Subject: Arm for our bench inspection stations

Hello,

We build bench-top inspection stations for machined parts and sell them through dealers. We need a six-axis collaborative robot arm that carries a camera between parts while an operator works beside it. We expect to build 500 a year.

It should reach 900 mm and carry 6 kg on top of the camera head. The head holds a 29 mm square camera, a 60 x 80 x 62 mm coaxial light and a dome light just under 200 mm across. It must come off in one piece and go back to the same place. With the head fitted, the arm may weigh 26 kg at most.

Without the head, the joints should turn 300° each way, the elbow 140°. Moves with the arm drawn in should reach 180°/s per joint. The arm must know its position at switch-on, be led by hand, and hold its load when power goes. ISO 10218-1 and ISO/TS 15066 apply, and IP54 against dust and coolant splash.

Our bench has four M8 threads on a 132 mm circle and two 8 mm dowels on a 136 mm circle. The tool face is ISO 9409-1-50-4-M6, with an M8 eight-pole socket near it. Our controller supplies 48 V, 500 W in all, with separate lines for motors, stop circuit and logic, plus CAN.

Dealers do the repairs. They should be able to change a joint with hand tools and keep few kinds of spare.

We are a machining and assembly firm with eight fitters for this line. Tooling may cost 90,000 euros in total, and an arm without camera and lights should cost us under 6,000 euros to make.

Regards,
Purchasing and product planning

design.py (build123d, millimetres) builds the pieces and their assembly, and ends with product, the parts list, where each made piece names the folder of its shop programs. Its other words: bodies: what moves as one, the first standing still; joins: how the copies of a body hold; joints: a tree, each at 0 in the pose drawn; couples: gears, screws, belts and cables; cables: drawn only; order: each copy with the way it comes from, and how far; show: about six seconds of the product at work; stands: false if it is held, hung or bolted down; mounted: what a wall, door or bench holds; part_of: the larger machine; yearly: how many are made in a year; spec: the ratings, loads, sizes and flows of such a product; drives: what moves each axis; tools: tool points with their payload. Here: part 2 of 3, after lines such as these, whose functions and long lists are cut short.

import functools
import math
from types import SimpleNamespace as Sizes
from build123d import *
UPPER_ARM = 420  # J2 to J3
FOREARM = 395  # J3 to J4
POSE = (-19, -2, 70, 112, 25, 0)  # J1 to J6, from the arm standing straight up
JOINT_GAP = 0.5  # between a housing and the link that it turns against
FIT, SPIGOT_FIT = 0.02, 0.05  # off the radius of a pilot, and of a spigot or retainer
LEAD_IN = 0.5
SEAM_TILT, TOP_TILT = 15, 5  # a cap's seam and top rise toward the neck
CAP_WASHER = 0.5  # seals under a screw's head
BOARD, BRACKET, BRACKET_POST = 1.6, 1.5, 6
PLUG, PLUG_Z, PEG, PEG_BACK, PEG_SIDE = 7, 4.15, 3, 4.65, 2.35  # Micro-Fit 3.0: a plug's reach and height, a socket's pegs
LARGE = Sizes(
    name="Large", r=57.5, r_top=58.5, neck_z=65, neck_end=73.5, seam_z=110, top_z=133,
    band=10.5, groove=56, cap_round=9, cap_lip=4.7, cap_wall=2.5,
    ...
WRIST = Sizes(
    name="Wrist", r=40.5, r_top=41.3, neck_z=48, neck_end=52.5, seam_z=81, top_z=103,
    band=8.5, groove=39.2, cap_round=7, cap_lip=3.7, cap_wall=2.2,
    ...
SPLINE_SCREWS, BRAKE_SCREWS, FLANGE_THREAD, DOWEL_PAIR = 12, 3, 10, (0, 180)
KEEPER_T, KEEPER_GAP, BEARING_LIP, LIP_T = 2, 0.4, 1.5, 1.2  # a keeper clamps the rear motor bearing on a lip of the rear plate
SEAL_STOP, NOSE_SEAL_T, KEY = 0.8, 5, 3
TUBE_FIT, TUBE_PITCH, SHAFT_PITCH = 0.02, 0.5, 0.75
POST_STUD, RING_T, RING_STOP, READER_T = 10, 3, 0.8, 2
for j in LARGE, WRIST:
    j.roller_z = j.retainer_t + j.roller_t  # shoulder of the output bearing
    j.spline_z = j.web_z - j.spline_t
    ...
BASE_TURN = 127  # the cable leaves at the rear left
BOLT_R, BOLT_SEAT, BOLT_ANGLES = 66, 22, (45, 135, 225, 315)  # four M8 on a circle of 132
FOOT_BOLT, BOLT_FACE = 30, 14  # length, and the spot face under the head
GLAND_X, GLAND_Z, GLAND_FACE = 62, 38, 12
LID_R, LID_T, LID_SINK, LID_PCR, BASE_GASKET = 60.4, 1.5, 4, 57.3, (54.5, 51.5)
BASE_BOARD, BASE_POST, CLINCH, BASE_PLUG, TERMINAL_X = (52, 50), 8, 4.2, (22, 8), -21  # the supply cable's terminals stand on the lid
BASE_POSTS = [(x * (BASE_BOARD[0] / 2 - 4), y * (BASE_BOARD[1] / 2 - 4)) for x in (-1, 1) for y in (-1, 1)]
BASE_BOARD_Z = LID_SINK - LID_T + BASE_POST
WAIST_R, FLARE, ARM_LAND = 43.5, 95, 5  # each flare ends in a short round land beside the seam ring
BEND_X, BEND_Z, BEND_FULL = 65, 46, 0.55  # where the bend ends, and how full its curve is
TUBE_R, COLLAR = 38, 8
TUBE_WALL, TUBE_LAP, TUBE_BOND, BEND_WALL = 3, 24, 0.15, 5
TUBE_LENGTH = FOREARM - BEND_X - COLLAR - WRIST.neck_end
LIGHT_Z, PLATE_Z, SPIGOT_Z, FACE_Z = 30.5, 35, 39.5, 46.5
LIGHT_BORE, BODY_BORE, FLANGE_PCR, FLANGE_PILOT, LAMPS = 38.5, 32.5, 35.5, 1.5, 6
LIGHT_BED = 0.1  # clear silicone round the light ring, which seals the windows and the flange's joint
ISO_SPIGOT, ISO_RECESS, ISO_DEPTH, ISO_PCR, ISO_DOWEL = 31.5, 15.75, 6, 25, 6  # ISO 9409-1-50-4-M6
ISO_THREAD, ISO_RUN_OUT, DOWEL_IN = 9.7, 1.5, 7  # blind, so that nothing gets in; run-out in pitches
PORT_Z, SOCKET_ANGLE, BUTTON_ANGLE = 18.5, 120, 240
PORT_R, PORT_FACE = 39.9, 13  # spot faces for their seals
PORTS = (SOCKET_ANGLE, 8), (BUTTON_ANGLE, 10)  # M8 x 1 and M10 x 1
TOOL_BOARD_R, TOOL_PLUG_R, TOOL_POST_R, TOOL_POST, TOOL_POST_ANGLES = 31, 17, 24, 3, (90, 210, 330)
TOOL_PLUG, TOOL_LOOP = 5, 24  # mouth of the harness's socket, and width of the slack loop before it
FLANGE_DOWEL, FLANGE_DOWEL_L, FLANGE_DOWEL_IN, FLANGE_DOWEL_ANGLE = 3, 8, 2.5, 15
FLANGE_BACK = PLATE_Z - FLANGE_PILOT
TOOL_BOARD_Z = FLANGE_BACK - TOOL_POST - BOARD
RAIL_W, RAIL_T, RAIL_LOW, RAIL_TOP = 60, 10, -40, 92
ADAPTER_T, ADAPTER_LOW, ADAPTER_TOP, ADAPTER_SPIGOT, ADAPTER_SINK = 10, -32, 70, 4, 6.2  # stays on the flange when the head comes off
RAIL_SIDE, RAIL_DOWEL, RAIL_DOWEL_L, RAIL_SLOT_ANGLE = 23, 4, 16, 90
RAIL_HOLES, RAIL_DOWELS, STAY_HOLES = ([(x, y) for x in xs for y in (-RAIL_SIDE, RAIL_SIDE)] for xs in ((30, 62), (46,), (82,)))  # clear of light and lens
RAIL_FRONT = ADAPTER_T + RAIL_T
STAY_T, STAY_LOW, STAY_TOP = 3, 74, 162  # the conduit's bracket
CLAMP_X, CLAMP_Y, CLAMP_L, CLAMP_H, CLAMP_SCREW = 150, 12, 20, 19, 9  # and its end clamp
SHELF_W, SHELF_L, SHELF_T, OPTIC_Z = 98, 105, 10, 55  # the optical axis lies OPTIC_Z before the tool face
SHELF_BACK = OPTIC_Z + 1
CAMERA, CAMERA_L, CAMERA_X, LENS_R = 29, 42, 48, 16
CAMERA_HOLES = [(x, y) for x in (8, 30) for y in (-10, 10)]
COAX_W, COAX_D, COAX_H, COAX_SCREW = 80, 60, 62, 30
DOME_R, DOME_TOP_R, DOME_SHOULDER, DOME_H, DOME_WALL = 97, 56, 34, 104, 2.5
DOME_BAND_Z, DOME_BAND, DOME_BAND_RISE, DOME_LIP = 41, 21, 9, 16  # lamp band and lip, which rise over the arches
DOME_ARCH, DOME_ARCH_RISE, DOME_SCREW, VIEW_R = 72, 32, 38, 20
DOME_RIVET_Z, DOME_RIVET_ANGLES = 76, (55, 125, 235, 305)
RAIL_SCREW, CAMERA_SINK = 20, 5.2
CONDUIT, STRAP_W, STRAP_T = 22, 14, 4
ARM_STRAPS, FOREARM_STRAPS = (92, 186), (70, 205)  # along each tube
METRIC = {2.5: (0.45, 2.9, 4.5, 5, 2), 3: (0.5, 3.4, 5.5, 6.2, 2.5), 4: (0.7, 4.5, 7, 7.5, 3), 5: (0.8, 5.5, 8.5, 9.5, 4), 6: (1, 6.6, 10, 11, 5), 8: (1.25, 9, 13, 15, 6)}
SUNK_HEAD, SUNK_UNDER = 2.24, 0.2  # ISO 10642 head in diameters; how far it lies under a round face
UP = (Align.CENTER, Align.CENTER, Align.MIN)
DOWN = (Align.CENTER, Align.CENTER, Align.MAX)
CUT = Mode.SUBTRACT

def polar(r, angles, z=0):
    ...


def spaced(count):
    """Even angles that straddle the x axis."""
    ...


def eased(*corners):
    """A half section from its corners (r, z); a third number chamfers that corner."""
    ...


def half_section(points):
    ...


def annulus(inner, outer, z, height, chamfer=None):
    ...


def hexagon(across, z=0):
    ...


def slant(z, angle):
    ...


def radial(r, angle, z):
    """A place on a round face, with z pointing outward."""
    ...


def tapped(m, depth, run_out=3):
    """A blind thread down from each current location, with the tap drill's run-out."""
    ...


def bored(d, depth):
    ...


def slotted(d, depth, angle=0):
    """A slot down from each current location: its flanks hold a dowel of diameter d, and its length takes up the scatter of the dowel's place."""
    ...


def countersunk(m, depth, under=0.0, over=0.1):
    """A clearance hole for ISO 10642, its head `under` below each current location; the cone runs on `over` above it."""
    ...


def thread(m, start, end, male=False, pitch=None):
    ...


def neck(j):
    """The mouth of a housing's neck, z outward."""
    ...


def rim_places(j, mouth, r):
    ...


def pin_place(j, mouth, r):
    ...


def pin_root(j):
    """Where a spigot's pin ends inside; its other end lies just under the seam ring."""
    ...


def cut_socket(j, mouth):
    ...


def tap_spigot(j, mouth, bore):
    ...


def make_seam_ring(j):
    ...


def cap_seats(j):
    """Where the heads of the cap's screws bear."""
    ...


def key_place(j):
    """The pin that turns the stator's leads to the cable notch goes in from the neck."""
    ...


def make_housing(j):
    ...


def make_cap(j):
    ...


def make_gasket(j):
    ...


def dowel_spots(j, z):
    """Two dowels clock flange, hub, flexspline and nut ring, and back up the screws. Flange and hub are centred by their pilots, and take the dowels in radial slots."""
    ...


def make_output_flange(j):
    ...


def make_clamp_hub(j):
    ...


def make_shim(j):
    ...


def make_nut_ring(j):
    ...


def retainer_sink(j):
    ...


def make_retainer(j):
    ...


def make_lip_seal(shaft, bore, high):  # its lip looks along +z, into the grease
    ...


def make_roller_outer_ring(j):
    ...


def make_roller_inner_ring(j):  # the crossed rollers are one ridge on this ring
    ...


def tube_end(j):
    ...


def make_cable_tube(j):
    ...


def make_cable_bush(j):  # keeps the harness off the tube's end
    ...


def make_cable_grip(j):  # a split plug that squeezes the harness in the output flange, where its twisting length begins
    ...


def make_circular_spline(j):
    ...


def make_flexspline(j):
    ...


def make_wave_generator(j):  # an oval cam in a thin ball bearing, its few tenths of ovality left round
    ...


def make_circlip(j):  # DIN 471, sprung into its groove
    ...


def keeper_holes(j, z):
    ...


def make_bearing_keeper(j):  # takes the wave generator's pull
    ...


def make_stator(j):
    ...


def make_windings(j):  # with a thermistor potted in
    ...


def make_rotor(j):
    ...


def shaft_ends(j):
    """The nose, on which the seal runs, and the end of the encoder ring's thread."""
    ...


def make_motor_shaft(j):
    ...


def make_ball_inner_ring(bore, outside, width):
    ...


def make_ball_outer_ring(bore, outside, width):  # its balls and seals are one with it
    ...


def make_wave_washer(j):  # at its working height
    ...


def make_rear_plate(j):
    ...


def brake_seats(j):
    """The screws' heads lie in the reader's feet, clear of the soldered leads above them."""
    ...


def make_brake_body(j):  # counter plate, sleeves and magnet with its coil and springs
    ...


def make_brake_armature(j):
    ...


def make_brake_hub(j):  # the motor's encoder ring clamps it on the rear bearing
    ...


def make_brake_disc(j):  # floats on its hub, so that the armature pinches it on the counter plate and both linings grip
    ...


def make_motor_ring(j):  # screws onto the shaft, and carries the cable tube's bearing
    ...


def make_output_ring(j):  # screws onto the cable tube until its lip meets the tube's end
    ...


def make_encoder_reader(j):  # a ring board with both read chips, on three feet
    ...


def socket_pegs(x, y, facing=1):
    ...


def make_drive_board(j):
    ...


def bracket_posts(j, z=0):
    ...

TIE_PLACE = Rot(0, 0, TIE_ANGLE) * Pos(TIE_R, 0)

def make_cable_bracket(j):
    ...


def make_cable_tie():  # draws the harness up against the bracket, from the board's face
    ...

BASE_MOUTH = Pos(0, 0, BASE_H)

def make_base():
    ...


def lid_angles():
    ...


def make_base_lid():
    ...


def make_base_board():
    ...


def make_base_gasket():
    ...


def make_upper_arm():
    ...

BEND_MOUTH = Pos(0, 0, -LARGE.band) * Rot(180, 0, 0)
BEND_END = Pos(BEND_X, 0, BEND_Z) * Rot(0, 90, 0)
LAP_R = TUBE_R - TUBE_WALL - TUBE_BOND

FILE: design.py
def reducing_bend(root, tip):
    """A quarter turn from a circle of radius `root` to one of radius `tip`, in two halves."""
    halves = []
    for side in 1, -1:
        rows = []
        for u, v in (1, 0), (1, 2), (-1, 2), (-1, 0):
            start, end = Vector(u * root, side * v * root, 0), Vector(BEND_X, side * v * tip, BEND_Z - u * tip)
            rows.append([start, start + Vector(0, 0, BEND_FULL * end.Z), end - Vector(BEND_FULL * (end.X - start.X), 0, 0), end])
        halves.append(Face.make_bezier_surface(rows, [[weight] * 4 for weight in (1, 1 / 3, 1 / 3, 1)]))
    edges = [e for half in halves for e in half.edges()]
    ends = [Face(Wire([e for e in edges if abs(e.center().Z) < 1e-6])), Face(Wire([e for e in edges if abs(e.center().X - BEND_X) < 1e-6]))]
    return Solid(Shell(halves + ends)).fix()


def bend_skin(groove, lap, stock=0.0):
    with BuildPart() as skin:
        add(reducing_bend(LARGE.r, TUBE_R))
        Cylinder(groove, LARGE.band + stock, align=DOWN)
        with Locations(BEND_END):
            Cylinder(lap, TUBE_LAP + stock, align=UP)
    return skin.part


def bend_room(past=1.0):
    with BuildPart() as room:
        add(reducing_bend(LARGE.neck_bore + 0.5, TUBE_R - BEND_WALL - 1.5))
        Cylinder(LARGE.neck_bore, LARGE.band + past, align=DOWN)
        with Locations(BEND_END):
            Cylinder(LAP_R - 4, TUBE_LAP + past, align=UP)
    return room.part


def make_forearm_bend():
    with BuildPart() as bend:
        add(bend_skin(LARGE.groove, LAP_R))
        add(bend_room(), mode=CUT)
        cut_socket(LARGE, BEND_MOUTH)
    return bend.part


def make_forearm_tube():
    with BuildPart() as tube:
        revolve(half_section(annulus(TUBE_R - TUBE_WALL, TUBE_R, 0, TUBE_LENGTH)), Axis.Z)
    return tube.part


def forearm_end_section():
    """z = 0 is the mouth of the first wrist's neck."""
    spigot, top = WRIST.socket - SPIGOT_FIT, COLLAR + TUBE_LAP
    return eased((WRIST.dish, -WRIST.band, LEAD_IN), (spigot, -WRIST.band, LEAD_IN), (spigot, JOINT_GAP), (WRIST.r, JOINT_GAP), (WRIST.r, 1.5), (TUBE_R + 0.8, COLLAR / 2), (TUBE_R, COLLAR),
                 (LAP_R, COLLAR), (LAP_R, top, LEAD_IN), (WRIST.dish + 2, top, LEAD_IN), (WRIST.dish + 2, COLLAR), (WRIST.dish, COLLAR - 2))


def make_forearm_end():
    with BuildPart() as end:
        revolve(half_section(forearm_end_section()), Axis.Z)
        tap_spigot(WRIST, Pos(0, 0, 0), WRIST.dish)
    return end.part


# ---- Tool end
BODY_MOUTH = Rot(180, 0, 0)
LAMP_Z, LAMP_D = LIGHT_Z + 1.7, 3
LAMP_ANGLES = [a - 30 for a in spaced(LAMPS)]
ISO_ANGLES = spaced(4)


def flange_dowel(z):
    """Clocks the tool flange, whose own dowel hole marks the zero of J6."""
    return Pos(polar(FLANGE_PCR, [FLANGE_DOWEL_ANGLE], z)[0])


def flange_body_section():
    j = WRIST
    return eased((j.socket, 0, LEAD_IN), (j.groove, 0), (j.groove, j.band), (j.r, j.band), (j.r, LIGHT_Z), (LIGHT_BORE - FIT, LIGHT_Z), (LIGHT_BORE - FIT, PLATE_Z, 0.3),
                 (BODY_BORE, PLATE_Z, 0.3), (BODY_BORE, j.band), (j.socket, j.band))


def make_flange_body():
    with BuildPart() as body:
        revolve(half_section(flange_body_section()), Axis.Z)
        cut_socket(WRIST, BODY_MOUTH)
        with Locations(polar(FLANGE_PCR, spaced(LAMPS), PLATE_Z)):
            tapped(3, 7)
        with Locations(flange_dowel(PLATE_Z)):
            bored(FLANGE_DOWEL, FLANGE_DOWEL_L - FLANGE_DOWEL_IN)
        with Locations([radial(LIGHT_BORE, a, LAMP_Z) for a in LAMP_ANGLES]):  # windows to the light ring
            bored(LAMP_D, 8)
        for angle, m in PORTS:
            with Locations(radial(PORT_R, angle, PORT_Z)):
                Cylinder(PORT_FACE / 2, 2, align=UP, mode=CUT)
                bored(m, 10)
    return body.part


def light_ring_section():
    return annulus(LIGHT_BORE - FIT + LIGHT_BED, WRIST.r, LIGHT_Z + LIGHT_BED, PLATE_Z - LIGHT_Z - 2 * LIGHT_BED)


def make_light_ring():  # milky, and blue only while it is lit
    with BuildPart() as ring:
        revolve(half_section(light_ring_section()), Axis.Z)
    return ring.part


def tool_flange_section():
    pilot = BODY_BORE - FIT
    return eased((0, FLANGE_BACK), (pilot, FLANGE_BACK, 0.3), (pilot, PLATE_Z), (WRIST.r, PLATE_Z), (WRIST.r, SPIGOT_Z, 1), (ISO_SPIGOT - 0.01, SPIGOT_Z),
                 (ISO_SPIGOT - 0.01, FACE_Z, LEAD_IN), (ISO_RECESS, FACE_Z, LEAD_IN), (ISO_RECESS, FACE_Z - ISO_DEPTH), (0, FACE_Z - ISO_DEPTH))


def make_tool_flange():
    with BuildPart() as flange:
        revolve(half_section(tool_flange_section()), Axis.Z)
        with Locations(polar(ISO_PCR, ISO_ANGLES, FACE_Z)):
            tapped(6, ISO_THREAD, ISO_RUN_OUT)
        with Locations((ISO_PCR, 0, FACE_Z)):
            bored(ISO_DOWEL, DOWEL_IN)
        with Locations(polar(FLANGE_PCR, spaced(LAMPS), SPIGOT_Z)):
            countersunk(3, SPIGOT_Z - PLATE_Z)
        with Locations(flange_dowel(PLATE_Z + FLANGE_DOWEL_IN)):
            bored(FLANGE_DOWEL, FLANGE_DOWEL_IN)
        with Locations([Pos(p) * Rot(180, 0, 0) for p in polar(TOOL_POST_R, TOOL_POST_ANGLES, FLANGE_BACK)]):
            tapped(3, 7)
    return flange.part


def tool_board_outline():
    with BuildSketch(mode=Mode.PRIVATE) as outline:
        Circle(TOOL_BOARD_R)
    return outline.sketch


def make_tool_board():
    with BuildPart() as board:
        extrude(tool_board_outline(), BOARD)
        with Locations(polar(TOOL_POST_R, TOOL_POST_ANGLES, BOARD)):
            bored(3.2, BOARD)
        with Locations(socket_pegs(TOOL_PLUG, 0)):
            bored(PEG, BOARD)
    return board.part


def make_tool_socket():  # M8, eight poles, IEC 61076-2-104
    with BuildPart() as socket:
        Cylinder(4, 9, align=DOWN)
        extrude(hexagon(10), 2.5)
        Cylinder(4, 10, align=UP)
        with Locations((0, 0, 10)):
            bored(5.6, 4)
    return socket.part


def make_guide_button():
    with BuildPart() as button:
        revolve(half_section(eased((0, -11), (5, -11), (5, 0), (6, 0), (6, 1.5, 0.7), (3.7, 1.5), (3.7, 1), (3.4, 1), (3.4, 2.2, 0.4), (0, 2.2))), Axis.Z)
    return button.part


# ---- Camera head. Adapter, rail and block lie on the tool face; shelf, lights and camera stand on the optical axis, z up
def shelf_holes():
    """Screws to the rail's end, to the coaxial light and to the dome."""
    return ([(OPTIC_Z - ADAPTER_T - RAIL_T / 2, y) for y in (-RAIL_SCREW, RAIL_SCREW)], [(0, y) for y in (-COAX_SCREW, COAX_SCREW)],
            [(x, y) for x in (-DOME_SCREW, DOME_SCREW) for y in (-DOME_SCREW, DOME_SCREW)])


def make_head_adapter():  # ISO 9409-1-50-4-M6: spigot 31.5 h7, a radial slot for the dowel, and four M6
    spigot = ISO_RECESS - 0.01
    with BuildPart() as adapter:
        with Locations((ADAPTER_LOW, 0, 0)):
            Box(ADAPTER_TOP - ADAPTER_LOW, RAIL_W, ADAPTER_T, align=(Align.MIN, Align.CENTER, Align.MIN))
        revolve(half_section(eased((0, 0), (0, -ADAPTER_SPIGOT), (spigot, -ADAPTER_SPIGOT, LEAD_IN), (spigot, 0))), Axis.Z)
        with Locations(polar(ISO_PCR, ISO_ANGLES, ADAPTER_T)):
            bored(METRIC[6][1], ADAPTER_T)
            bored(METRIC[6][3], ADAPTER_SINK)
        with Locations((ISO_PCR, 0, ADAPTER_T)):
            slotted(ISO_DOWEL, ADAPTER_T)
        for d, holes in (5, RAIL_HOLES), (RAIL_DOWEL, RAIL_DOWELS):
            with Locations([(x, y, ADAPTER_T) for x, y in holes]):
                bored(d, ADAPTER_T)
    return adapter.part


def camera_holes(z):
    return [(CAMERA_X + x, y, z) for x, y in CAMERA_HOLES]


def make_camera_rail():
    with BuildPart() as rail:
        with Locations((RAIL_LOW, 0, 0)):
            Box(RAIL_TOP - RAIL_LOW, RAIL_W, RAIL_T, align=(Align.MIN, Align.CENTER, Align.MIN))
        for d, holes in (METRIC[5][1], RAIL_HOLES), (RAIL_DOWEL, RAIL_DOWELS[:1]), (5, STAY_HOLES):
            with Locations([(x, y, RAIL_T) for x, y in holes]):
                bored(d, RAIL_T)
        with Locations((*RAIL_DOWELS[1], RAIL_T)):  # points at the first dowel
            slotted(RAIL_DOWEL, RAIL_T, RAIL_SLOT_ANGLE)
        with Locations([Pos(p) * Rot(180, 0, 0) for p in camera_holes(0)]):
            bored(METRIC[3][1], RAIL_T)
            bored(METRIC[3][3], CAMERA_SINK)
        with Locations([Pos(RAIL_LOW, y, RAIL_T / 2) * Rot(0, -90, 0) for _, y in shelf_holes()[0]]):
            tapped(5, 10)
    return rail.part


def clamp_holes(z):
    return [(CLAMP_X, CLAMP_Y + side, z) for side in (-CLAMP_SCREW, CLAMP_SCREW)]


def conduit_bracket_outline():
    with BuildSketch(mode=Mode.PRIVATE) as outline:
        with Locations((STAY_LOW, 0)):
            RectangleRounded(STAY_TOP - STAY_LOW, RAIL_W, 5, align=(Align.MIN, Align.CENTER))
        for m, holes in (5, STAY_HOLES), (4, clamp_holes(0)):
            with Locations(holes):
                Circle(METRIC[m][1] / 2, mode=CUT)
    return outline.sketch


def make_conduit_bracket():
    with BuildPart() as bracket:
        extrude(conduit_bracket_outline(), STAY_T)
    return bracket.part


def make_conduit_clamp():  # its lid snaps shut, and a rib inside locks in the conduit's corrugation
    outer = CONDUIT / 2 + 4
    with BuildPart() as clamp:
        with BuildSketch(Plane.YZ):
            Rectangle(2 * outer, CLAMP_H, align=(Align.CENTER, Align.MIN))
            with Locations((0, CLAMP_H)):
                Circle(outer)
                Circle(CONDUIT / 2 + 0.1, mode=CUT)
        extrude(amount=CLAMP_L / 2, both=True)
        with GridLocations(0, 2 * CLAMP_SCREW, 1, 2):
            Cylinder(2, 7.6, align=UP, mode=CUT)
    return clamp.part


BLOCK_L, BLOCK_T = CAMERA_L - 4, OPTIC_Z - RAIL_FRONT - CAMERA / 2


def make_camera_block():
    with BuildPart() as block:
        Box(BLOCK_L, CAMERA, BLOCK_T, align=(Align.MIN, Align.CENTER, Align.MIN))
        with Locations([(x, y, BLOCK_T) for x, y in CAMERA_HOLES]):
            bored(METRIC[3][1], BLOCK_T)
    return block.part


def make_light_shelf():
    to_rail, to_coax, to_dome = shelf_holes()
    with BuildPart() as shelf:
        with Locations((SHELF_BACK, 0, 0)):
            Box(SHELF_L, SHELF_W, SHELF_T, align=(Align.MAX, Align.CENTER, Align.MIN))
        Cylinder(VIEW_R, SHELF_T, align=UP, mode=CUT)
        with Locations([(x, y, SHELF_T) for x, y in to_dome]):
            bored(METRIC[4][1], SHELF_T)
        for m, holes in (5, to_rail), (4, to_coax):
            with Locations([Pos(x, y, 0) * Rot(180, 0, 0) for x, y in holes]):
                bored(METRIC[m][1], SHELF_T)
                bored(METRIC[m][2] + 0.5, m + 0.2)
    return shelf.part


def under_wave(depth, rise):
    """All that lies under a line round the dome, which runs level at `depth` and rises by `rise` over both arches."""
    foot, crest, reach = (DOME_ARCH, -depth), (0, rise - depth), DOME_R + 10
    turn = (0.62 * DOME_ARCH, 0.38 * rise - depth)
    with BuildSketch(Plane.YZ, mode=Mode.PRIVATE) as section:
        with BuildLine():
            TangentArc(crest, turn, tangent=(1, 0))
            TangentArc(foot, turn, tangent=(-1, 0))
            Polyline(foot, (reach, -depth), (reach, -2 * DOME_H), (0, -2 * DOME_H), crest)
        make_face()
        mirror(about=Plane.YZ)
    return Pos(-reach, 0, 0) * Solid.extrude(section.sketch.face(), (2 * reach, 0, 0))


def make_dome_light():
    """Hangs from z = 0; its skirt is arched on two sides to come close to a shaft."""
    band_foot = DOME_BAND_Z + DOME_BAND
    with BuildPart() as dome:
        with BuildSketch(Plane.XZ):
            with BuildLine():
                Polyline((DOME_R - 6, -DOME_SHOULDER), (DOME_R - 6, -band_foot + DOME_BAND_RISE), (DOME_R - 2, -DOME_H + DOME_LIP), (DOME_R - 2, -DOME_H), (0, -DOME_H), (0, 0), (DOME_TOP_R, 0))
                RadiusArc((DOME_TOP_R, 0), (DOME_R - 6, -DOME_SHOULDER), 55)
            make_face()
        revolve(axis=Axis.Z)
        for r, top, height, rise in (DOME_R - 3, DOME_BAND_Z, DOME_BAND, DOME_BAND_RISE), (DOME_R, DOME_H - DOME_LIP, DOME_LIP, DOME_ARCH_RISE):
            with BuildPart():
                Cylinder(r, DOME_H, align=DOWN, rotation=(0, 0, 90))
                add(under_wave(top, rise), mode=Mode.INTERSECT)
                add(under_wave(top + height + (r == DOME_R), rise), mode=CUT)
        with BuildSketch(Plane.XZ):
            with BuildLine():
                inner = DOME_R - 6 - DOME_WALL
                Polyline((inner, -DOME_SHOULDER - DOME_WALL), (inner, -DOME_H), (0, -DOME_H), (0, -8), (DOME_TOP_R, -8))
                RadiusArc((DOME_TOP_R, -8), (inner, -DOME_SHOULDER - DOME_WALL), 55)
            make_face()
        revolve(axis=Axis.Z, mode=CUT)
        add(under_wave(DOME_H, DOME_ARCH_RISE), mode=CUT)
        with Locations([radial(DOME_R - 3, angle, -DOME_RIVET_Z) for angle in DOME_RIVET_ANGLES]):  # screw heads of the lamp ring
            Cylinder(2.8, 4)
        bored(2 * VIEW_R, 10)
        with Locations(shelf_holes()[2]):
            bored(4, 7)
    return dome.part


def make_coaxial_light():
    with BuildPart() as box:
        Box(COAX_D, COAX_W, COAX_H, align=UP)
        chamfer(box.edges().filter_by(Axis.Z), 3)
        Cylinder(VIEW_R - 2, COAX_H, align=UP, mode=CUT)
        with Locations([(-COAX_D / 2, 0, z) for z in range(8, 30, 7)]):  # cooling ribs
            Box(4, COAX_W - 16, 3, mode=CUT)
        with Locations(shelf_holes()[1]):
            Cylinder(2, 9, align=UP, mode=CUT)
    return box.part


def make_camera():
    """With its C-mount lens, looking down -z."""
    with BuildPart() as camera:
        Box(CAMERA, CAMERA, CAMERA_L, align=UP)
        chamfer(camera.edges().filter_by(Axis.Z), 1.2)
        revolve(half_section(eased((0, 0), (0, -30), (LENS_R - 4, -30), (LENS_R - 3, -32), (LENS_R, -32, 0.6), (LENS_R, -20), (LENS_R - 1.5, -20), (LENS_R - 1.5, -15), (LENS_R, -15), (LENS_R, -6), (14, -5), (14, 0))), Axis.Z)
        with Locations((0, 0, CAMERA_L)):
            Cylinder(6, 8, align=UP)
        with Locations([Pos(CAMERA / 2, y, z) * Rot(0, 90, 0) for z, y in CAMERA_HOLES]):
            bored(3, 5.5)
    return camera.part


def holder_x(r):
    return r + STRAP_T + CONDUIT / 2 + 4


def make_strap(r):
    """A rubber strap round a tube of radius r, with a holder for the conduit at +x."""
    with BuildPart() as strap:
        with BuildSketch():
            Circle(r + STRAP_T)
            with Locations((holder_x(r), 0)):
                Circle(CONDUIT / 2 + 4)
                Rectangle(CONDUIT, 18, align=(Align.MAX, Align.CENTER))
                Circle(CONDUIT / 2 + 0.5, mode=CUT)
            Circle(r - 0.1, mode=CUT)
        extrude(amount=STRAP_W / 2, both=True)
    return strap.part


# ---- Standard parts
def screw(m, length, head, top, key):
    with BuildPart() as part:
        revolve(half_section(eased((0, -length), (m / 2, -length, 0.12 * m), *head, (0, top))), Axis.Z)
        extrude(hexagon(key, top), -0.45 * m, mode=CUT)
    return part.part


def make_cap_screw(m, length):  # ISO 4762
    r = METRIC[m][2] / 2
    return screw(m, length, [(m / 2, 0), (r, 0), (r, m, 0.1 * m)], m, METRIC[m][4])


def make_sunk_screw(m, length):  # ISO 10642
    r = SUNK_HEAD * m / 2
    return screw(m, length, [(m / 2, m / 2 - r), (r, 0)], 0, {3: 2, 4: 2.5}[m])


def make_button_screw(length):  # ISO 7380, M3
    return screw(3, length, [(1.5, 0), (2.85, 0), (2.85, 0.25), (2.6, 0.66), (2, 1.25), (1.3, 1.65)], 1.65, 2)


def make_standoff(length, stud):  # M3, 5.5 across flats
    with BuildPart() as post:
        extrude(hexagon(5.5), length)
        Cylinder(1.5, stud, align=DOWN)
        with Locations((0, 0, length)):
            bored(3, min(length - 1, 8))
    return post.part


def make_sleeve(height):  # washer or spacer for M3, 6 across
    with BuildPart() as sleeve:
        revolve(half_section(annulus(1.6, 3, 0, height)), Axis.Z)
    return sleeve.part


def make_dowel(d, length):  # ISO 2338
    with BuildPart() as pin:
        revolve(half_section(eased((0, 0), (d / 2, 0, 0.1 * d), (d / 2, length, 0.1 * d), (0, length))), Axis.Z)
    return pin.part


def make_clinch_standoff():  # M3, tapped through
    with BuildPart() as post:
        revolve(half_section(annulus(1.5, CLINCH / 2, 0, BASE_POST)), Axis.Z)
    return post.part


def make_gland():  # M16 x 1.5
    with BuildPart() as gland:
        revolve(half_section(eased((0, -8), (8, -8), (8, 0), (7.6, 0), (7.6, 5.5), (10.6, 5.5, 0.5), (10.6, 19), (7.6, 25), (0, 25))), Axis.Z)
        extrude(hexagon(19), 3.5)
        Cylinder(4.6, 60, mode=CUT)
    return gland.part


# ---- Where everything stands. H: the housings; O: the outputs, each turning with the link that it is screwed to
BENCH = Pos(0, 0, FOOT_BOLT - BOLT_SEAT)  # the steel bench top that the foot bolts go into
BASE = BENCH * Rot(0, 0, BASE_TURN)


def placed(pose):
    gap, back = Pos(0, 0, JOINT_GAP), Pos(0, 0, -JOINT_GAP)
    o1 = BASE * BASE_MOUTH * gap
    h1 = o1 * Rot(0, 0, 180 + pose[0] - BASE_TURN)
    o2 = h1 * neck(LARGE) * gap
    h2 = o2 * Rot(0, 0, 180 - pose[1])
    h3 = h2 * Pos(UPPER_ARM, 0, 0) * Rot(0, 0, 180)
    o3 = h3 * Rot(0, 0, 180 - pose[2])
    bend = o3 * back * BEND_MOUTH.inverse()
    h4 = bend * Pos(FOREARM, 0, BEND_Z - WRIST.neck_z) * Rot(0, 0, 180)
    o4 = h4 * Rot(0, 0, 180 + pose[3])
    h5 = o4 * back * neck(WRIST).inverse()
    o5 = h5 * Rot(0, 0, pose[4] - 90)
    h6 = o5 * back * neck(WRIST).inverse()
    o6 = h6 * Rot(0, 0, pose[5])
    return [h1, h2, h3, h4, h5, h6], [o1, o2, o3, o4, o5, o6], bend, o6 * back * BODY_MOUTH.inverse()


H, O, BEND, TOOL = placed(POSE)
LARGE.housings, LARGE.outputs, WRIST.housings, WRIST.outputs = H[:3], O[:3], H[3:], O[3:]
LARGE.mouths = [BASE * BASE_MOUTH, *(h * neck(LARGE) for h in H[:3]), BEND * BEND_MOUTH]
WRIST.mouths = [*(h * neck(WRIST) for h in H[3:]), TOOL * BODY_MOUTH]
ARM, TUBE = LARGE.mouths[2], BEND * BEND_END
FACE = TOOL * Pos(0, 0, FACE_Z)
RAIL = FACE * Pos(0, 0, ADAPTER_T)
OPTIC = FACE * Pos(0, 0, OPTIC_Z) * Rot(0, 90, 0)
SHELF = OPTIC * Pos(0, 0, RAIL_LOW - SHELF_T)
ARM_HOLDERS = [ARM * Pos(0, 0, z) * Rot(0, 0, 135) for z in ARM_STRAPS]
FOREARM_HOLDERS = [TUBE * Pos(0, 0, z) * Rot(0, 0, 230) for z in FOREARM_STRAPS]
FLIP = Rot(180, 0, 0)


def at(frames, piece, spots=(Location(),)):
    """Copies of a piece in each frame, at each spot."""
    return [frame * (spot if isinstance(spot, Location) else Pos(spot)) * piece for frame in frames for spot in spots]


def upward(points):
    """Places for screws that go in from below."""
    return [Pos(p) * FLIP for p in points]


def bearing_spots(j):
    return [(0, 0, j.web_z), (0, 0, j.back_z)]

def cap_screws(j):
    return [(x, y, z + CAP_WASHER) for x, y, z in cap_seats(j)]


def board_screws(j):
    plain = [a for a in j.post_angles if min(a, 360 - a) != j.bracket_angle]
    return polar(j.post_r, plain, j.board_z + BOARD) + bracket_posts(j, j.board_z + BOARD + BRACKET_POST + BRACKET)


if __name__ == "__main__":
    L, W = LARGE, WRIST
    assembly = Compound(children=[
        BASE * make_base(),  # Base-1
        BASE * Pos(0, 0, LID_SINK - LID_T) * make_base_lid(),  # Base lid-1
        BASE * Pos(0, 0, LID_SINK) * make_base_gasket(),  # Base gasket-1
        *at([BASE], make_button_screw(6), upward(polar(LID_PCR, lid_angles(), LID_SINK - LID_T))),  # Lid screw
        *at([BASE], make_clinch_standoff(), [(x, y, LID_SINK - LID_T) for x, y in BASE_POSTS]),  # Base board post
        BASE * Pos(0, 0, BASE_BOARD_Z) * make_base_board(),  # Base board-1
        *at([BASE], make_button_screw(6), [(x, y, BASE_BOARD_Z + BOARD) for x, y in BASE_POSTS]),  # Base board screw
        *at([BASE], make_cap_screw(8, FOOT_BOLT), polar(BOLT_R, BOLT_ANGLES, BOLT_SEAT)),  # Foot bolt
        BASE * radial(GLAND_X, 0, GLAND_Z) * make_gland(),  # Cable gland-1
        ARM * make_upper_arm(),  # Upper arm-1
        BEND * make_forearm_bend(),  # Forearm bend-1
        TUBE * make_forearm_tube(),  # Forearm tube-1
        W.mouths[0] * make_forearm_end(),  # Forearm end-1
        *at(L.housings, make_housing(L)),  # Large housing
        *at(L.housings, make_cap(L)),  # Large cap
        *at(L.housings, make_gasket(L), [Location(slant(L.seam_z, SEAM_TILT))]),  # Large gasket
        *at(L.housings, make_sleeve(CAP_WASHER), cap_seats(L)),  # Large cap washer
        *at(L.housings, make_button_screw(35), cap_screws(L)),  # Large cap screw
        *at(L.mouths, make_seam_ring(L)),  # Large seam ring
        *at(L.mouths, make_sunk_screw(L.neck_m, L.neck_screw), rim_places(L, Location(), L.groove - SUNK_UNDER)),  # Large neck screw
        *at(L.mouths, make_dowel(L.pin, L.pin_length), [pin_place(L, Location(), pin_root(L))]),  # Large clocking pin
        *at(L.outputs, make_output_flange(L)),  # Large output flange
        *at(L.outputs, make_cable_tube(L)),  # Large cable tube
        *at(L.outputs, make_cable_bush(L), [(0, 0, L.ring_z + RING_T)]),  # Large cable bush
        *at(L.outputs, make_cable_grip(L), upward([(0, 0, L.dish_z)])),  # Large cable grip
        *at(L.outputs, make_clamp_hub(L)),  # Large clamp hub
        *at(L.outputs, make_shim(L), [(0, 0, L.roller_z)]),  # Large bearing shim
        *at(L.outputs, make_dowel(L.dowel, L.dowel_length), dowel_spots(L, L.dowel_z)),  # Large output dowel
        *at(L.outputs, make_cap_screw(L.boss_m, L.boss_screw), upward(polar(L.boss_pcr, spaced(L.boss_screws), L.dish_z))),  # Large output screw
        *at(L.outputs, make_roller_inner_ring(L), [(0, 0, L.retainer_t)]),  # Large output bearing inner ring
        *at(L.housings, make_roller_outer_ring(L), [(0, 0, L.retainer_t)]),  # Large output bearing outer ring
        *at(L.housings, make_retainer(L)),  # Large retainer
        *at(L.housings, make_lip_seal(L.seal_in, L.seal_out, L.seal_t), [(0, 0, L.retainer_t - SEAL_STOP - L.seal_t)]),  # Large lip seal
        *at(L.housings, make_cap_screw(L.retainer_m, L.retainer_screw), upward(polar(L.retainer_pcr, spaced(L.retainer_screws), retainer_sink(L)))),  # Large retainer screw
        *at(L.outputs, make_flexspline(L)),  # Large flexspline
        *at(L.outputs, make_nut_ring(L)),  # Large nut ring
        *at(L.outputs, make_lip_seal(L.nose, L.nose_seal, NOSE_SEAL_T), [(0, 0, L.nut_z)]),  # Large shaft seal
        *at(L.housings, make_circular_spline(L)),  # Large circular spline
        *at(L.housings, make_wave_generator(L)),  # Large wave generator
        *at(L.housings, make_circlip(L), [(0, 0, L.wave_z - L.clip_t)]),  # Large circlip
        *at(L.housings, make_bearing_keeper(L), [(0, 0, L.back_z - KEEPER_T)]),  # Large bearing keeper
        *at(L.housings, make_sunk_screw(3, L.keeper_screw), keeper_holes(L, L.plate_z - SUNK_UNDER)),  # Large keeper screw
        *at(L.housings, make_cap_screw(L.spline_m, L.spline_screw), upward(polar(L.spline_pcr, spaced(SPLINE_SCREWS), L.spline_z))),  # Large spline screw
        *at(L.housings, make_stator(L)),  # Large stator
        *at(L.housings, make_dowel(KEY, L.key), [key_place(L) * FLIP]),  # Large stator key
        *at(L.housings, make_windings(L)),  # Large windings
        *at(L.housings, make_rotor(L)),  # Large rotor
        *at(L.housings, make_motor_shaft(L)),  # Large motor shaft
        *at(L.outputs, make_ball_inner_ring(L.tube, L.steady, L.steady_t), [(0, 0, L.steady_z)]),  # Large tube bearing inner ring
        *at(L.housings, make_ball_outer_ring(L.tube, L.steady, L.steady_t), [(0, 0, L.steady_z)]),  # Large tube bearing outer ring
        *at(L.housings, make_ball_inner_ring(L.ball_in, L.ball_out, L.ball_t), bearing_spots(L)),  # Large motor bearing inner ring
        *at(L.housings, make_ball_outer_ring(L.ball_in, L.ball_out, L.ball_t), bearing_spots(L)),  # Large motor bearing outer ring
        *at(L.housings, make_wave_washer(L), [(0, 0, L.web_z + L.ball_t)]),  # Large wave washer
        *at(L.housings, make_rear_plate(L)),  # Large rear plate
        *at(L.housings, make_standoff(L.post, POST_STUD), polar(L.post_r, L.post_angles, L.plate_z)),  # Large board post
        *at(L.housings, make_brake_body(L)),  # Large brake magnet
        *at(L.housings, make_brake_armature(L)),  # Large brake armature
        *at(L.housings, make_brake_disc(L)),  # Large brake disc
        *at(L.housings, make_brake_hub(L)),  # Large brake hub
        *at(L.housings, make_motor_ring(L)),  # Large motor encoder ring
        *at(L.outputs, make_output_ring(L)),  # Large output encoder ring
        *at(L.housings, make_encoder_reader(L)),  # Large encoder reader
        *at(L.housings, make_cap_screw(3, L.brake_screw), brake_seats(L)),  # Large brake screw
        *at(L.housings, make_drive_board(L), [(0, 0, L.board_z)]),  # Large drive board
        *at(L.housings, make_standoff(BRACKET_POST, 6), bracket_posts(L, L.board_z + BOARD)),  # Large bracket post
        *at(L.housings, make_cable_bracket(L), [(0, 0, L.board_z + BOARD + BRACKET_POST)]),  # Large cable bracket
        *at(L.housings, make_cable_tie(), [Pos(0, 0, L.board_z + BOARD) * TIE_PLACE]),  # Large cable tie
        *at(L.housings, make_button_screw(6), board_screws(L)),  # Large board screw
        *at(W.housings, make_housing(W)),  # Wrist housing
        *at(W.housings, make_cap(W)),  # Wrist cap
        *at(W.housings, make_gasket(W), [Location(slant(W.seam_z, SEAM_TILT))]),  # Wrist gasket
        *at(W.housings, make_sleeve(CAP_WASHER), cap_seats(W)),  # Wrist cap washer
        *at(W.housings, make_button_screw(35), cap_screws(W)),  # Wrist cap screw
        *at(W.mouths, make_seam_ring(W)),  # Wrist seam ring
        *at(W.mouths, make_sunk_screw(W.neck_m, W.neck_screw), rim_places(W, Location(), W.groove - SUNK_UNDER)),  # Wrist neck screw
        *at(W.mouths, make_dowel(W.pin, W.pin_length), [pin_place(W, Location(), pin_root(W))]),  # Wrist clocking pin
        *at(W.outputs, make_output_flange(W)),  # Wrist output flange
        *at(W.outputs, make_cable_tube(W)),  # Wrist cable tube
        *at(W.outputs, make_cable_bush(W), [(0, 0, W.ring_z + RING_T)]),  # Wrist cable bush
        *at(W.outputs, make_cable_grip(W), upward([(0, 0, W.dish_z)])),  # Wrist cable grip
        *at(W.outputs, make_clamp_hub(W)),  # Wrist clamp hub
        *at(W.outputs, make_shim(W), [(0, 0, W.roller_z)]),  # Wrist bearing shim
        *at(W.outputs, make_dowel(W.dowel, W.dowel_length), dowel_spots(W, W.dowel_z)),  # Wrist output dowel
        *at(W.outputs, make_cap_screw(W.boss_m, W.boss_screw), upward(polar(W.boss_pcr, spaced(W.boss_screws), W.dish_z))),  # Wrist output screw
        *at(W.outputs, make_roller_inner_ring(W), [(0, 0, W.retainer_t)]),  # Wrist output bearing inner ring
        *at(W.housings, make_roller_outer_ring(W), [(0, 0, W.retainer_t)]),  # Wrist output bearing outer ring
        *at(W.housings, make_retainer(W)),  # Wrist retainer
        *at(W.housings, make_lip_seal(W.seal_in, W.seal_out, W.seal_t), [(0, 0, W.retainer_t - SEAL_STOP - W.seal_t)]),  # Wrist lip seal
        *at(W.housings, make_cap_screw(W.retainer_m, W.retainer_screw), upward(polar(W.retainer_pcr, spaced(W.retainer_screws), retainer_sink(W)))),  # Wrist retainer screw
        *at(W.outputs, make_flexspline(W)),  # Wrist flexspline
        *at(W.outputs, make_nut_ring(W)),  # Wrist nut ring
        *at(W.outputs, make_lip_seal(W.nose, W.nose_seal, NOSE_SEAL_T), [(0, 0, W.nut_z)]),  # Wrist shaft seal
        *at(W.housings, make_circular_spline(W)),  # Wrist circular spline
        *at(W.housings, make_wave_generator(W)),  # Wrist wave generator
        *at(W.housings, make_circlip(W), [(0, 0, W.wave_z - W.clip_t)]),  # Wrist circlip
        *at(W.housings, make_bearing_keeper(W), [(0, 0, W.back_z - KEEPER_T)]),  # Wrist bearing keeper
        *at(W.housings, make_sunk_screw(3, W.keeper_screw), keeper_holes(W, W.plate_z - SUNK_UNDER)),  # Wrist keeper screw
        *at(W.housings, make_cap_screw(W.spline_m, W.spline_screw), upward(polar(W.spline_pcr, spaced(SPLINE_SCREWS), W.spline_z))),  # Wrist spline screw
        *at(W.housings, make_stator(W)),  # Wrist stator
        *at(W.housings, make_dowel(KEY, W.key), [key_place(W) * FLIP]),  # Wrist stator key
        *at(W.housings, make_windings(W)),  # Wrist windings
        *at(W.housings, make_rotor(W)),  # Wrist rotor
        *at(W.housings, make_motor_shaft(W)),  # Wrist motor shaft
        *at(W.outputs, make_ball_inner_ring(W.tube, W.steady, W.steady_t), [(0, 0, W.steady_z)]),  # Wrist tube bearing inner ring
        *at(W.housings, make_ball_outer_ring(W.tube, W.steady, W.steady_t), [(0, 0, W.steady_z)]),  # Wrist tube bearing outer ring
        *at(W.housings, make_ball_inner_ring(W.ball_in, W.ball_out, W.ball_t), bearing_spots(W)),  # Wrist motor bearing inner ring
        *at(W.housings, make_ball_outer_ring(W.ball_in, W.ball_out, W.ball_t), bearing_spots(W)),  # Wrist motor bearing outer ring
        *at(W.housings, make_wave_washer(W), [(0, 0, W.web_z + W.ball_t)]),  # Wrist wave washer
        *at(W.housings, make_rear_plate(W)),  # Wrist rear plate
        *at(W.housings, make_standoff(W.post, POST_STUD), polar(W.post_r, W.post_angles, W.plate_z)),  # Wrist board post
        *at(W.housings, make_brake_body(W)),  # Wrist brake magnet
        *at(W.housings, make_brake_armature(W)),  # Wrist brake armature
        *at(W.housings, make_brake_disc(W)),  # Wrist brake disc
        *at(W.housings, make_brake_hub(W)),  # Wrist brake hub
        *at(W.housings, make_motor_ring(W)),  # Wrist motor encoder ring
        *at(W.outputs, make_output_ring(W)),  # Wrist output encoder ring
        *at(W.housings, make_encoder_reader(W)),  # Wrist encoder reader
        *at(W.housings, make_cap_screw(3, W.brake_screw), brake_seats(W)),  # Wrist brake screw
        *at(W.housings, make_drive_board(W), [(0, 0, W.board_z)]),  # Wrist drive board
        *at(W.housings, make_standoff(BRACKET_POST, 6), bracket_posts(W, W.board_z + BOARD)),  # Wrist bracket post
        *at(W.housings, make_cable_bracket(W), [(0, 0, W.board_z + BOARD + BRACKET_POST)]),  # Wrist cable bracket
        *at(W.housings, make_cable_tie(), [Pos(0, 0, W.board_z + BOARD) * TIE_PLACE]),  # Wrist cable tie
        *at(W.housings, make_button_screw(6), board_screws(W)),  # Wrist board screw
        TOOL * make_flange_body(),  # Flange body-1
        TOOL * make_light_ring(),  # Light ring-1
        TOOL * make_tool_flange(),  # Tool flange-1
        TOOL * flange_dowel(PLATE_Z + FLANGE_DOWEL_IN) * FLIP * make_dowel(FLANGE_DOWEL, FLANGE_DOWEL_L),  # Flange dowel-1
        *at([TOOL], make_sunk_screw(3, 10), polar(FLANGE_PCR, spaced(LAMPS), SPIGOT_Z)),  # Flange screw
        *at([TOOL], make_sleeve(TOOL_POST), upward(polar(TOOL_POST_R, TOOL_POST_ANGLES, FLANGE_BACK))),  # Tool board spacer
        TOOL * Pos(0, 0, TOOL_BOARD_Z) * make_tool_board(),  # Tool board-1
        *at([TOOL], make_button_screw(10), upward(polar(TOOL_POST_R, TOOL_POST_ANGLES, TOOL_BOARD_Z))),  # Tool board screw
        TOOL * radial(PORT_R, SOCKET_ANGLE, PORT_Z) * make_tool_socket(),  # Tool socket-1
        TOOL * radial(PORT_R, BUTTON_ANGLE, PORT_Z) * make_guide_button(),  # Guide button-1
        FACE * Pos(ISO_PCR, 0, -DOWEL_IN) * make_dowel(ISO_DOWEL, 2 * DOWEL_IN),  # Tool dowel-1
        FACE * make_head_adapter(),  # Head adapter-1
        *at([FACE], make_cap_screw(6, 12), polar(ISO_PCR, ISO_ANGLES, ADAPTER_T - ADAPTER_SINK)),  # Tool screw
        *at([RAIL], make_dowel(RAIL_DOWEL, RAIL_DOWEL_L), [(x, y, -RAIL_DOWEL_L / 2) for x, y in RAIL_DOWELS]),  # Rail dowel
        RAIL * make_camera_rail(),  # Camera rail-1
        *at([RAIL], make_cap_screw(5, 18), [(x, y, RAIL_T) for x, y in RAIL_HOLES]),  # Rail screw
        RAIL * Pos(CAMERA_X, 0, RAIL_T) * make_camera_block(),  # Camera block-1
        OPTIC * Pos(0, 0, CAMERA_X) * make_camera(),  # Camera-1
        *at([RAIL], make_cap_screw(3, 30), upward(camera_holes(CAMERA_SINK))),  # Camera screw
        RAIL * Pos(0, 0, -STAY_T) * make_conduit_bracket(),  # Conduit bracket-1
        *at([RAIL], make_cap_screw(5, 12), upward([(x, y, -STAY_T) for x, y in STAY_HOLES])),  # Bracket screw
        RAIL * Pos(CLAMP_X, CLAMP_Y, 0) * make_conduit_clamp(),  # Conduit clamp-1
        *at([RAIL], make_cap_screw(4, 10), upward(clamp_holes(-STAY_T))),  # Clamp screw
        SHELF * make_light_shelf(),  # Light shelf-1
        *at([SHELF], make_cap_screw(5, 12), upward([(x, y, 5.2) for x, y in shelf_holes()[0]])),  # Shelf screw
        SHELF * Pos(0, 0, SHELF_T) * make_coaxial_light(),  # Coaxial light-1
        *at([SHELF], make_cap_screw(4, 12), upward([(x, y, 4.2) for x, y in shelf_holes()[1]])),  # Light screw
        SHELF * make_dome_light(),  # Dome light-1
        *at([SHELF], make_cap_screw(4, 16), [(x, y, SHELF_T) for x, y in shelf_holes()[2]]),  # Dome screw
        *at(ARM_HOLDERS, make_strap(WAIST_R)),  # Arm strap
        *at(FOREARM_HOLDERS, make_strap(TUBE_R)),  # Forearm strap
    ])


# ---- The product
WHITE, GREEN, BLACK = "white paint", "#7dc832 plastic", "#1e1f22 anodised"
PAYLOAD, SPEED = 6, 180
# Rated: the gear's average limit, which lies under what the motor holds all day, 1.7 x 120 x 0.8 = 163 and 0.5 x 100 x 0.8 = 40 N m.
# The controller slows its ramps with load and reach to stay under the peak. The payload is counted on top of the camera head, of which in use it is a part.
# The output screws (8 x M6 at 15 kN, 6 x M5 at 10 kN, friction 0.1) carry 180 and 57 N m; at a large joint's peak the two dowels take the other 20 on the flanks of their slots.
LARGE.rated, LARGE.peak, WRIST.rated, WRIST.peak = 140, 200, 39, 54
LARGE.amps, WRIST.amps = 16, 5.5  # phase current at the rated torque, with the drag of seals and bearings
LARGE.units = dict(
    gear=("strain wave reducer, high-torque cup component set 25, 120 to 1, 140 N m average, 217 peak, hollow wave generator, boss for 8 x M6 and 2 dowels", 210, 80, 115),
    motor=("frameless torque motor 85 x 16, bore 51, 1.7 N m, 48 V, winding for 3600 rpm and 17 A, keyway, thermistor", 262, 120, 141),  # the copper in the slots counts with the stack
    roller=("crossed roller bearing 60 x 90 x 13, one-piece rings, preloaded, 24.3 kN", 173, 127),
    ball=("sealed ball bearing 6806-2RS C3, 30 x 42 x 7", 16, 10), steady=("shielded ball bearing 6703-ZZ C3, 17 x 23 x 4", 2.6, 1.6),
    brake=("hollow spring-applied brake 2 N m, 48 V 8 W, splined hub, bore 28, 72 x 14", 215, 40, 14, 9),
    encoder=("dual absolute magnetic encoder 44, 19 bit, 5 V, two SPI ports, threaded hubs", 8, 45, 10),
    washer=("wave spring washer for bearing 6004, 41.6 x 35 x 0.5, 75 N", 1.6), seal=("rotary lip seal 70 x 78 x 5, nbr", 5), nose=("rotary lip seal 25 x 38 x 5, fkm", 5),
    bush=("barbed cable bush for a hole of 14", 0.3), grip=("split cable grip for a hole of 14, ways 3.7 and 2.2", 1),
    clip=("shaft circlip DIN 471 28 x 1.5, groove 26.6 x 1.6", 2.7), shim=("laminated shim ring 60 x 71 x 0.3, peels in layers of 0.025", 2.7))
WRIST.units = dict(
    gear=("strain wave reducer, cup component set 17, 100 to 1, 39 N m average, 54 peak, hollow wave generator, boss for 6 x M5 and 2 dowels", 75, 27, 41),
    motor=("frameless torque motor 60 x 10, bore 33, 0.5 N m, 48 V, 4000 rpm, 5.5 A, keyway, thermistor", 68, 70, 54),
    roller=("crossed roller bearing 50 x 66 x 8, slim, one-piece rings, preloaded, 6.2 kN", 45, 39),
    ball=("sealed ball bearing 6803-2RS C3, 17 x 26 x 5", 5, 3), steady=("ball bearing 6700 C3, 10 x 15 x 3, greased", 0.9, 0.5),
    brake=("hollow spring-applied brake 0.5 N m, 48 V 5 W, splined hub, bore 15, 51 x 12", 92, 21, 6, 5),
    encoder=("dual absolute magnetic encoder 28, 19 bit, 5 V, two SPI ports, threaded hubs", 4, 17, 2.5),
    washer=("wave spring washer for bearing 6000, 25.6 x 21.4 x 0.3, 40 N", 0.4), seal=("rotary lip seal 54 x 60 x 3, nbr", 2), nose=("rotary lip seal 13 x 26 x 5, fkm", 3),
    bush=("barbed cable bush for a hole of 8", 0.1), grip=("split cable grip for a hole of 8, ways 3.7 and 2.2", 0.3),
    clip=("shaft circlip DIN 471 15 x 1, groove 14.3 x 1.1", 0.7), shim=("laminated shim ring 50 x 55 x 0.3, peels in layers of 0.025", 1))
LINKS = ["base", "shoulder link", "upper arm", "forearm", "wrist 1 link", "wrist 2 link", "flange"]
AXES = ["base", "shoulder", "elbow", "wrist 1", "wrist 2", "wrist 3"]
RANGES = [360, 360, 160, 360, 360, 360]  # of the bare arm; bench, head and conduit narrow them in the controller
SENSES = [1, -1, -1, 1, 1, 1]  # of each axis, along its housing's z
HOUSED = [1, 2, 2, 3, 4, 5]  # the link that carries each housing
DRIVEN = [0, 1, 3, 4, 5, 6]  # and the link on its output
SIZE_OF = [LARGE] * 3 + [WRIST] * 3


def point(frame, x=0, y=0, z=0):
    return [round(v, 3) for v in (frame * Pos(x, y, z)).position]


def way(frame, x=0, y=0, z=1):
    return [round(v, 6) for v in ((frame * Pos(x, y, z)).position - frame.position).normalized()]


def names(piece, count, group=0):
    return [f"{piece}-{group * count + k + 1}" for k in range(count)]


def of(axis, role, count=1):
    """The copies of a role in one joint."""
    return names(f"{SIZE_OF[axis].name} {role}", count, axis % 3)


def one(axis, role):
    return of(axis, role)[0]


def made(name, material, finish):
    return {name: {"folder": name.lower().replace(" ", "_"), "material": material, "finish": finish}}


def bought(name, sold_as, material, finish, grams, **more):
    return {name: {"bought": sold_as, "material": material, "finish": finish, "grams": grams, **more}}


def fastener(name, standard, m, length, finish="blackened steel"):
    return {name: {"bought": f"{standard} M{m}x{length}", "finish": finish}}


def dowel(name, d, length):
    return {name: {"bought": f"ISO2338 {d}x{length}"}}


def standoff(name, length, stud):
    threads = [thread(3, (0, 0, -0.5), (0, 0, -stud), male=True), thread(3, (0, 0, length), (0, 0, length - min(length - 1, 8)))]
    return bought(name, f"male-female hexagon standoff M3 x {length} + {stud}, 5.5 across flats, steel", "steel", "zinc steel", round(0.17 * length + 0.04 * stud, 1), threads=threads)


def joint_pieces(j):
    n, pieces = j.name, {}
    for role, material, finish in [
        ("housing", "aluminium A356", WHITE), ("cap", "PC-ABS", GREEN), ("gasket", "foam", "#7dc832 rubber"), ("seam ring", "rubber NBR", "#7dc832 rubber"),
        ("output flange", "aluminium 7075-T6", "dark grey anodised aluminium"), ("clamp hub", "aluminium 7075-T6", "aluminium"), ("retainer", "aluminium 6061-T6", "aluminium"),
        ("nut ring", "alloy steel 42CrMo4", "blackened steel"), ("bearing keeper", "steel DC01", "steel"),
        ("cable tube", "aluminium 6061-T6", "dark grey anodised aluminium"), ("motor shaft", "alloy steel 42CrMo4", "blackened steel"), ("rear plate", "aluminium 6061-T6", "aluminium"),
        ("drive board", "FR4", "green"), ("cable bracket", "aluminium 5052-H32", "aluminium"),
    ]:
        pieces |= made(f"{n} {role}", material, finish)
    for unit, parts in dict(
        gear=[("circular spline", "cast iron", "grey steel"), ("flexspline", "alloy steel", "bright steel"), ("wave generator", "bearing steel", "bright steel")],
        motor=[("stator", "laminated silicon steel", "steel"), ("windings", "copper, potted", "copper"), ("rotor", "steel ring with neodymium magnets", "nickel")],
        roller=[("output bearing outer ring", "bearing steel", "ground steel"), ("output bearing inner ring", "bearing steel", "ground steel")],
        ball=[("motor bearing outer ring", "bearing steel", "ground steel"), ("motor bearing inner ring", "bearing steel", "ground steel")],
        steady=[("tube bearing outer ring", "bearing steel", "ground steel"), ("tube bearing inner ring", "bearing steel", "ground steel")],
        brake=[("brake magnet", "mild steel S235", "zinc steel"), ("brake armature", "mild steel S235", "grey steel"), ("brake disc", "aluminium with linings", "black linings"), ("brake hub", "steel", "grey steel")],
        encoder=[("encoder reader", "FR4", "dark blue plastic"), ("motor encoder ring", "steel with a magnetic track", "black"), ("output encoder ring", "steel with a magnetic track", "black")],
        washer=[("wave washer", "spring steel", "bright steel")], seal=[("lip seal", "rubber NBR", "black rubber")], nose=[("shaft seal", "rubber FKM", "brown rubber")],
        bush=[("cable bush", "TPU", "black plastic")], grip=[("cable grip", "TPU", "black plastic")],
        clip=[("circlip", "spring steel", "blackened steel")], shim=[("bearing shim", "stainless steel", "bright steel")],
    ).items():
        for (role, material, finish), grams in zip(parts, j.units[unit][1:]):
            pieces |= bought(f"{n} {role}", j.units[unit][0], material, finish, grams)
    for role in "wave washer", "circlip":
        pieces[f"{n} {role}"]["flexible"] = True
    on_shaft, on_tube = (j.ring_m, (0, 0, j.hub_top), (0, 0, shaft_ends(j)[1])), (2 * j.tube, (0, 0, j.ring_z - 0.2), (0, 0, tube_end(j)))
    for ring, carrier, span, pitch in ("motor encoder ring", "motor shaft", on_shaft, SHAFT_PITCH), ("output encoder ring", "cable tube", on_tube, TUBE_PITCH):
        pieces[f"{n} {ring}"]["threads"], pieces[f"{n} {carrier}"]["threads"] = [thread(*span, pitch=pitch)], [thread(*span, True, pitch)]
    return (pieces | standoff(f"{n} board post", j.post, POST_STUD) | standoff(f"{n} bracket post", BRACKET_POST, 6)
            | bought(f"{n} cable tie", "nylon cable tie, 2.5 wide, 100 long", "PA66", "black plastic", 0.2, flexible=True) | bought(f"{n} cap washer", "nylon sealing washer M3, 3.2 x 6 x 0.5", "PA6", "black plastic", 0.01)
            | fastener(f"{n} cap screw", "ISO7380", 3, 35, "stainless steel") | fastener(f"{n} neck screw", "ISO10642", j.neck_m, j.neck_screw)
            | fastener(f"{n} output screw", "ISO4762", j.boss_m, j.boss_screw) | fastener(f"{n} retainer screw", "ISO4762", j.retainer_m, j.retainer_screw)
            | fastener(f"{n} spline screw", "ISO4762", j.spline_m, j.spline_screw) | fastener(f"{n} brake screw", "ISO4762", 3, j.brake_screw)
            | fastener(f"{n} board screw", "ISO7380", 3, 6, "zinc steel") | fastener(f"{n} keeper screw", "ISO10642", 3, j.keeper_screw)
            | dowel(f"{n} clocking pin", j.pin, j.pin_length) | dowel(f"{n} output dowel", j.dowel, j.dowel_length) | dowel(f"{n} stator key", KEY, j.key))


# The castings are A356-T6, heat treated before they are machined
# Screws are class 12.9 where they carry the arm, and all but those of the caps go in with medium threadlocker, as do the encoder rings
# Stator, rotor and cable tube are bonded for good; the wave generator only with a medium compound, which lets go under a puller
PIECES = (
    made("Base", "aluminium A356", WHITE) | made("Base lid", "aluminium 5052-H32", "aluminium") | made("Base gasket", "foam", "black rubber") | made("Upper arm", "aluminium A356", WHITE)
    | made("Forearm bend", "aluminium A356", WHITE) | made("Forearm tube", "aluminium 6061-T6", WHITE) | made("Forearm end", "aluminium 6061-T6", WHITE)
    | joint_pieces(LARGE) | joint_pieces(WRIST)
    | made("Flange body", "aluminium 6061-T6", "anodised aluminium") | made("Light ring", "PC", "#3fa9f5 plastic") | made("Tool flange", "aluminium 6061-T6", "anodised aluminium")
    | made("Tool board", "FR4", "green") | made("Camera rail", "aluminium 6061-T6", BLACK)
    | made("Camera block", "aluminium 6061-T6", BLACK) | made("Light shelf", "aluminium 6061-T6", BLACK)
    | made("Head adapter", "aluminium 6061-T6", BLACK) | made("Conduit bracket", "aluminium 5052-H32", BLACK) | made("Base board", "FR4", "green")
    | fastener("Lid screw", "ISO7380", 3, 6) | fastener("Foot bolt", "ISO4762", 8, FOOT_BOLT) | fastener("Flange screw", "ISO10642", 3, 10, "stainless steel")
    | fastener("Tool board screw", "ISO7380", 3, 10, "zinc steel") | fastener("Tool screw", "ISO4762", 6, 12) | fastener("Camera screw", "ISO4762", 3, 30)
    | fastener("Shelf screw", "ISO4762", 5, 12) | fastener("Light screw", "ISO4762", 4, 12) | fastener("Dome screw", "ISO4762", 4, 16)
    | fastener("Rail screw", "ISO4762", 5, 18) | fastener("Bracket screw", "ISO4762", 5, 12) | fastener("Clamp screw", "ISO4762", 4, 10) | fastener("Base board screw", "ISO7380", 3, 6, "zinc steel")
    | dowel("Tool dowel", ISO_DOWEL, 2 * DOWEL_IN) | dowel("Rail dowel", RAIL_DOWEL, RAIL_DOWEL_L) | dowel("Flange dowel", FLANGE_DOWEL, FLANGE_DOWEL_L)
    | bought("Conduit clamp", "end clamp for conduit 22, with locking rib, snap lid and two M4 inserts", "PA66", "black plastic", 12,
             threads=[thread(4, (0, y, 0), (0, y, 7.6)) for y in (-CLAMP_SCREW, CLAMP_SCREW)])
    | bought("Tool board spacer", "aluminium round spacer M3 x 3, plain, outside 6", "aluminium", "aluminium", 0.2)
    | {"Base board post": {"bought": f"STANDOFF M3x{BASE_POST}"}, "Cable gland": {"bought": "GLAND M16", "finish": "nickel"}}
    | bought("Tool socket", "circular connector M8 A, 8 pins, panel, front mount, 30 V, 1.5 A", "brass", "nickel", 7, threads=[thread(8, (0, 0, 0), (0, 0, -9), True, 1)])
    | bought("Guide button", "sealed push button M10, momentary, 24 V 0.1 A", "stainless steel", "stainless steel", 7, threads=[thread(10, (0, 0, 0), (0, 0, -11), True, 1)])
    | bought("Camera", "GigE camera 29 x 29 x 42, 12 V 3 W, with 25 mm C-mount lens", "aluminium", "silver paint", 160,
             threads=[thread(3, (CAMERA / 2, y, z), (CAMERA / 2 - 5.5, y, z)) for z, y in CAMERA_HOLES])
    | bought("Coaxial light", "coaxial LED light 60 x 80 x 62, 24 V 6 W", "aluminium", "black paint", 260, threads=[thread(4, (x, y, 0), (x, y, 9)) for x, y in shelf_holes()[1]])
    | bought("Dome light", "LED dome light 188, arched skirt, 24 V 18 W", "aluminium", "#26272b paint", 620, threads=[thread(4, (x, y, 0), (x, y, -7)) for x, y in shelf_holes()[2]])
    | bought("Arm strap", "conduit strap with holder, for tube 87, conduit 22", "rubber", "black rubber", 30)
    | bought("Forearm strap", "conduit strap with holder, for tube 76, conduit 22", "rubber", "black rubber", 28)
)
PIECES["Foot bolt"]["hosted"] = True  # they go into the bench, which also carries the foot's two dowels

# The sockets in the order of their mouths: size, number, link. Each joint's zero is stored on the test stand, with its clocking pin in a gauge
SOCKETS = [(LARGE, 0, 0), (LARGE, 1, 1), (LARGE, 2, 2), (LARGE, 3, 2), (LARGE, 4, 3), (WRIST, 0, 3), (WRIST, 1, 4), (WRIST, 2, 5), (WRIST, 3, 6)]
SPIGOTS = [*names("Large output flange", 2), "Upper arm-1", "Upper arm-1", "Large output flange-3", "Forearm end-1", *names("Wrist output flange", 3)]
PINS = [f"{j.name} clocking pin-{k + 1}" for j, k, _ in SOCKETS]
TOOL_END = ["Flange body-1", "Light ring-1", "Tool flange-1", "Flange dowel-1", *names("Flange screw", LAMPS), *names("Tool board spacer", 3), "Tool board-1", *names("Tool board screw", 3), "Tool socket-1", "Guide button-1"]
HEAD = ["Tool dowel-1", "Head adapter-1", *names("Tool screw", 4), *names("Rail dowel", 2), "Camera rail-1", *names("Rail screw", 4), "Camera block-1", "Camera-1", *names("Camera screw", 4),
        "Light shelf-1", *names("Shelf screw", 2), "Coaxial light-1", *names("Light screw", 2), "Dome light-1", *names("Dome screw", 4),
        "Conduit bracket-1", *names("Bracket screw", 2), "Conduit clamp-1", *names("Clamp screw", 2)]
BODIES = {link: [] for link in LINKS}
BODIES["base"] += ["Base-1", "Base gasket-1", "Base lid-1", *names("Lid screw", 4), *names("Foot bolt", 4), "Cable gland-1", *names("Base board post", 4), "Base board-1", *names("Base board screw", 4)]
BODIES["upper arm"] += ["Upper arm-1", *names("Arm strap", 2)]
BODIES["forearm"] += ["Forearm bend-1", "Forearm tube-1", "Forearm end-1", *names("Forearm strap", 2)]
BODIES["flange"] += TOOL_END + HEAD
# The forearm is bonded in a jig that takes it by slot and pin, and sets its length and J4 parallel to J3
JOINS = [["Forearm tube-1", "Forearm bend-1", "glue"], ["Forearm end-1", "Forearm tube-1", "glue"], ["Light ring-1", "Flange body-1", "glue"],
         *([strap, "Upper arm-1", "clamp"] for strap in names("Arm strap", 2)), *([strap, "Forearm tube-1", "clamp"] for strap in names("Forearm strap", 2)),
         ["Flange dowel-1", "Flange body-1", "press"], ["Tool dowel-1", "Tool flange-1", "press"], *([pin, "Head adapter-1", "press"] for pin in names("Rail dowel", 2)),
         *([post, "Base lid-1", "press"] for post in names("Base board post", 4)), *([pin, spigot, "press"] for pin, spigot in zip(PINS, SPIGOTS))]
JOINTS, COUPLES, DRIVES = [], [], []
for (j, k, link), pin in zip(SOCKETS, PINS):
    BODIES[LINKS[link]] += [f"{j.name} seam ring-{k + 1}", pin, *names(f"{j.name} neck screw", j.neck_screws, k)]
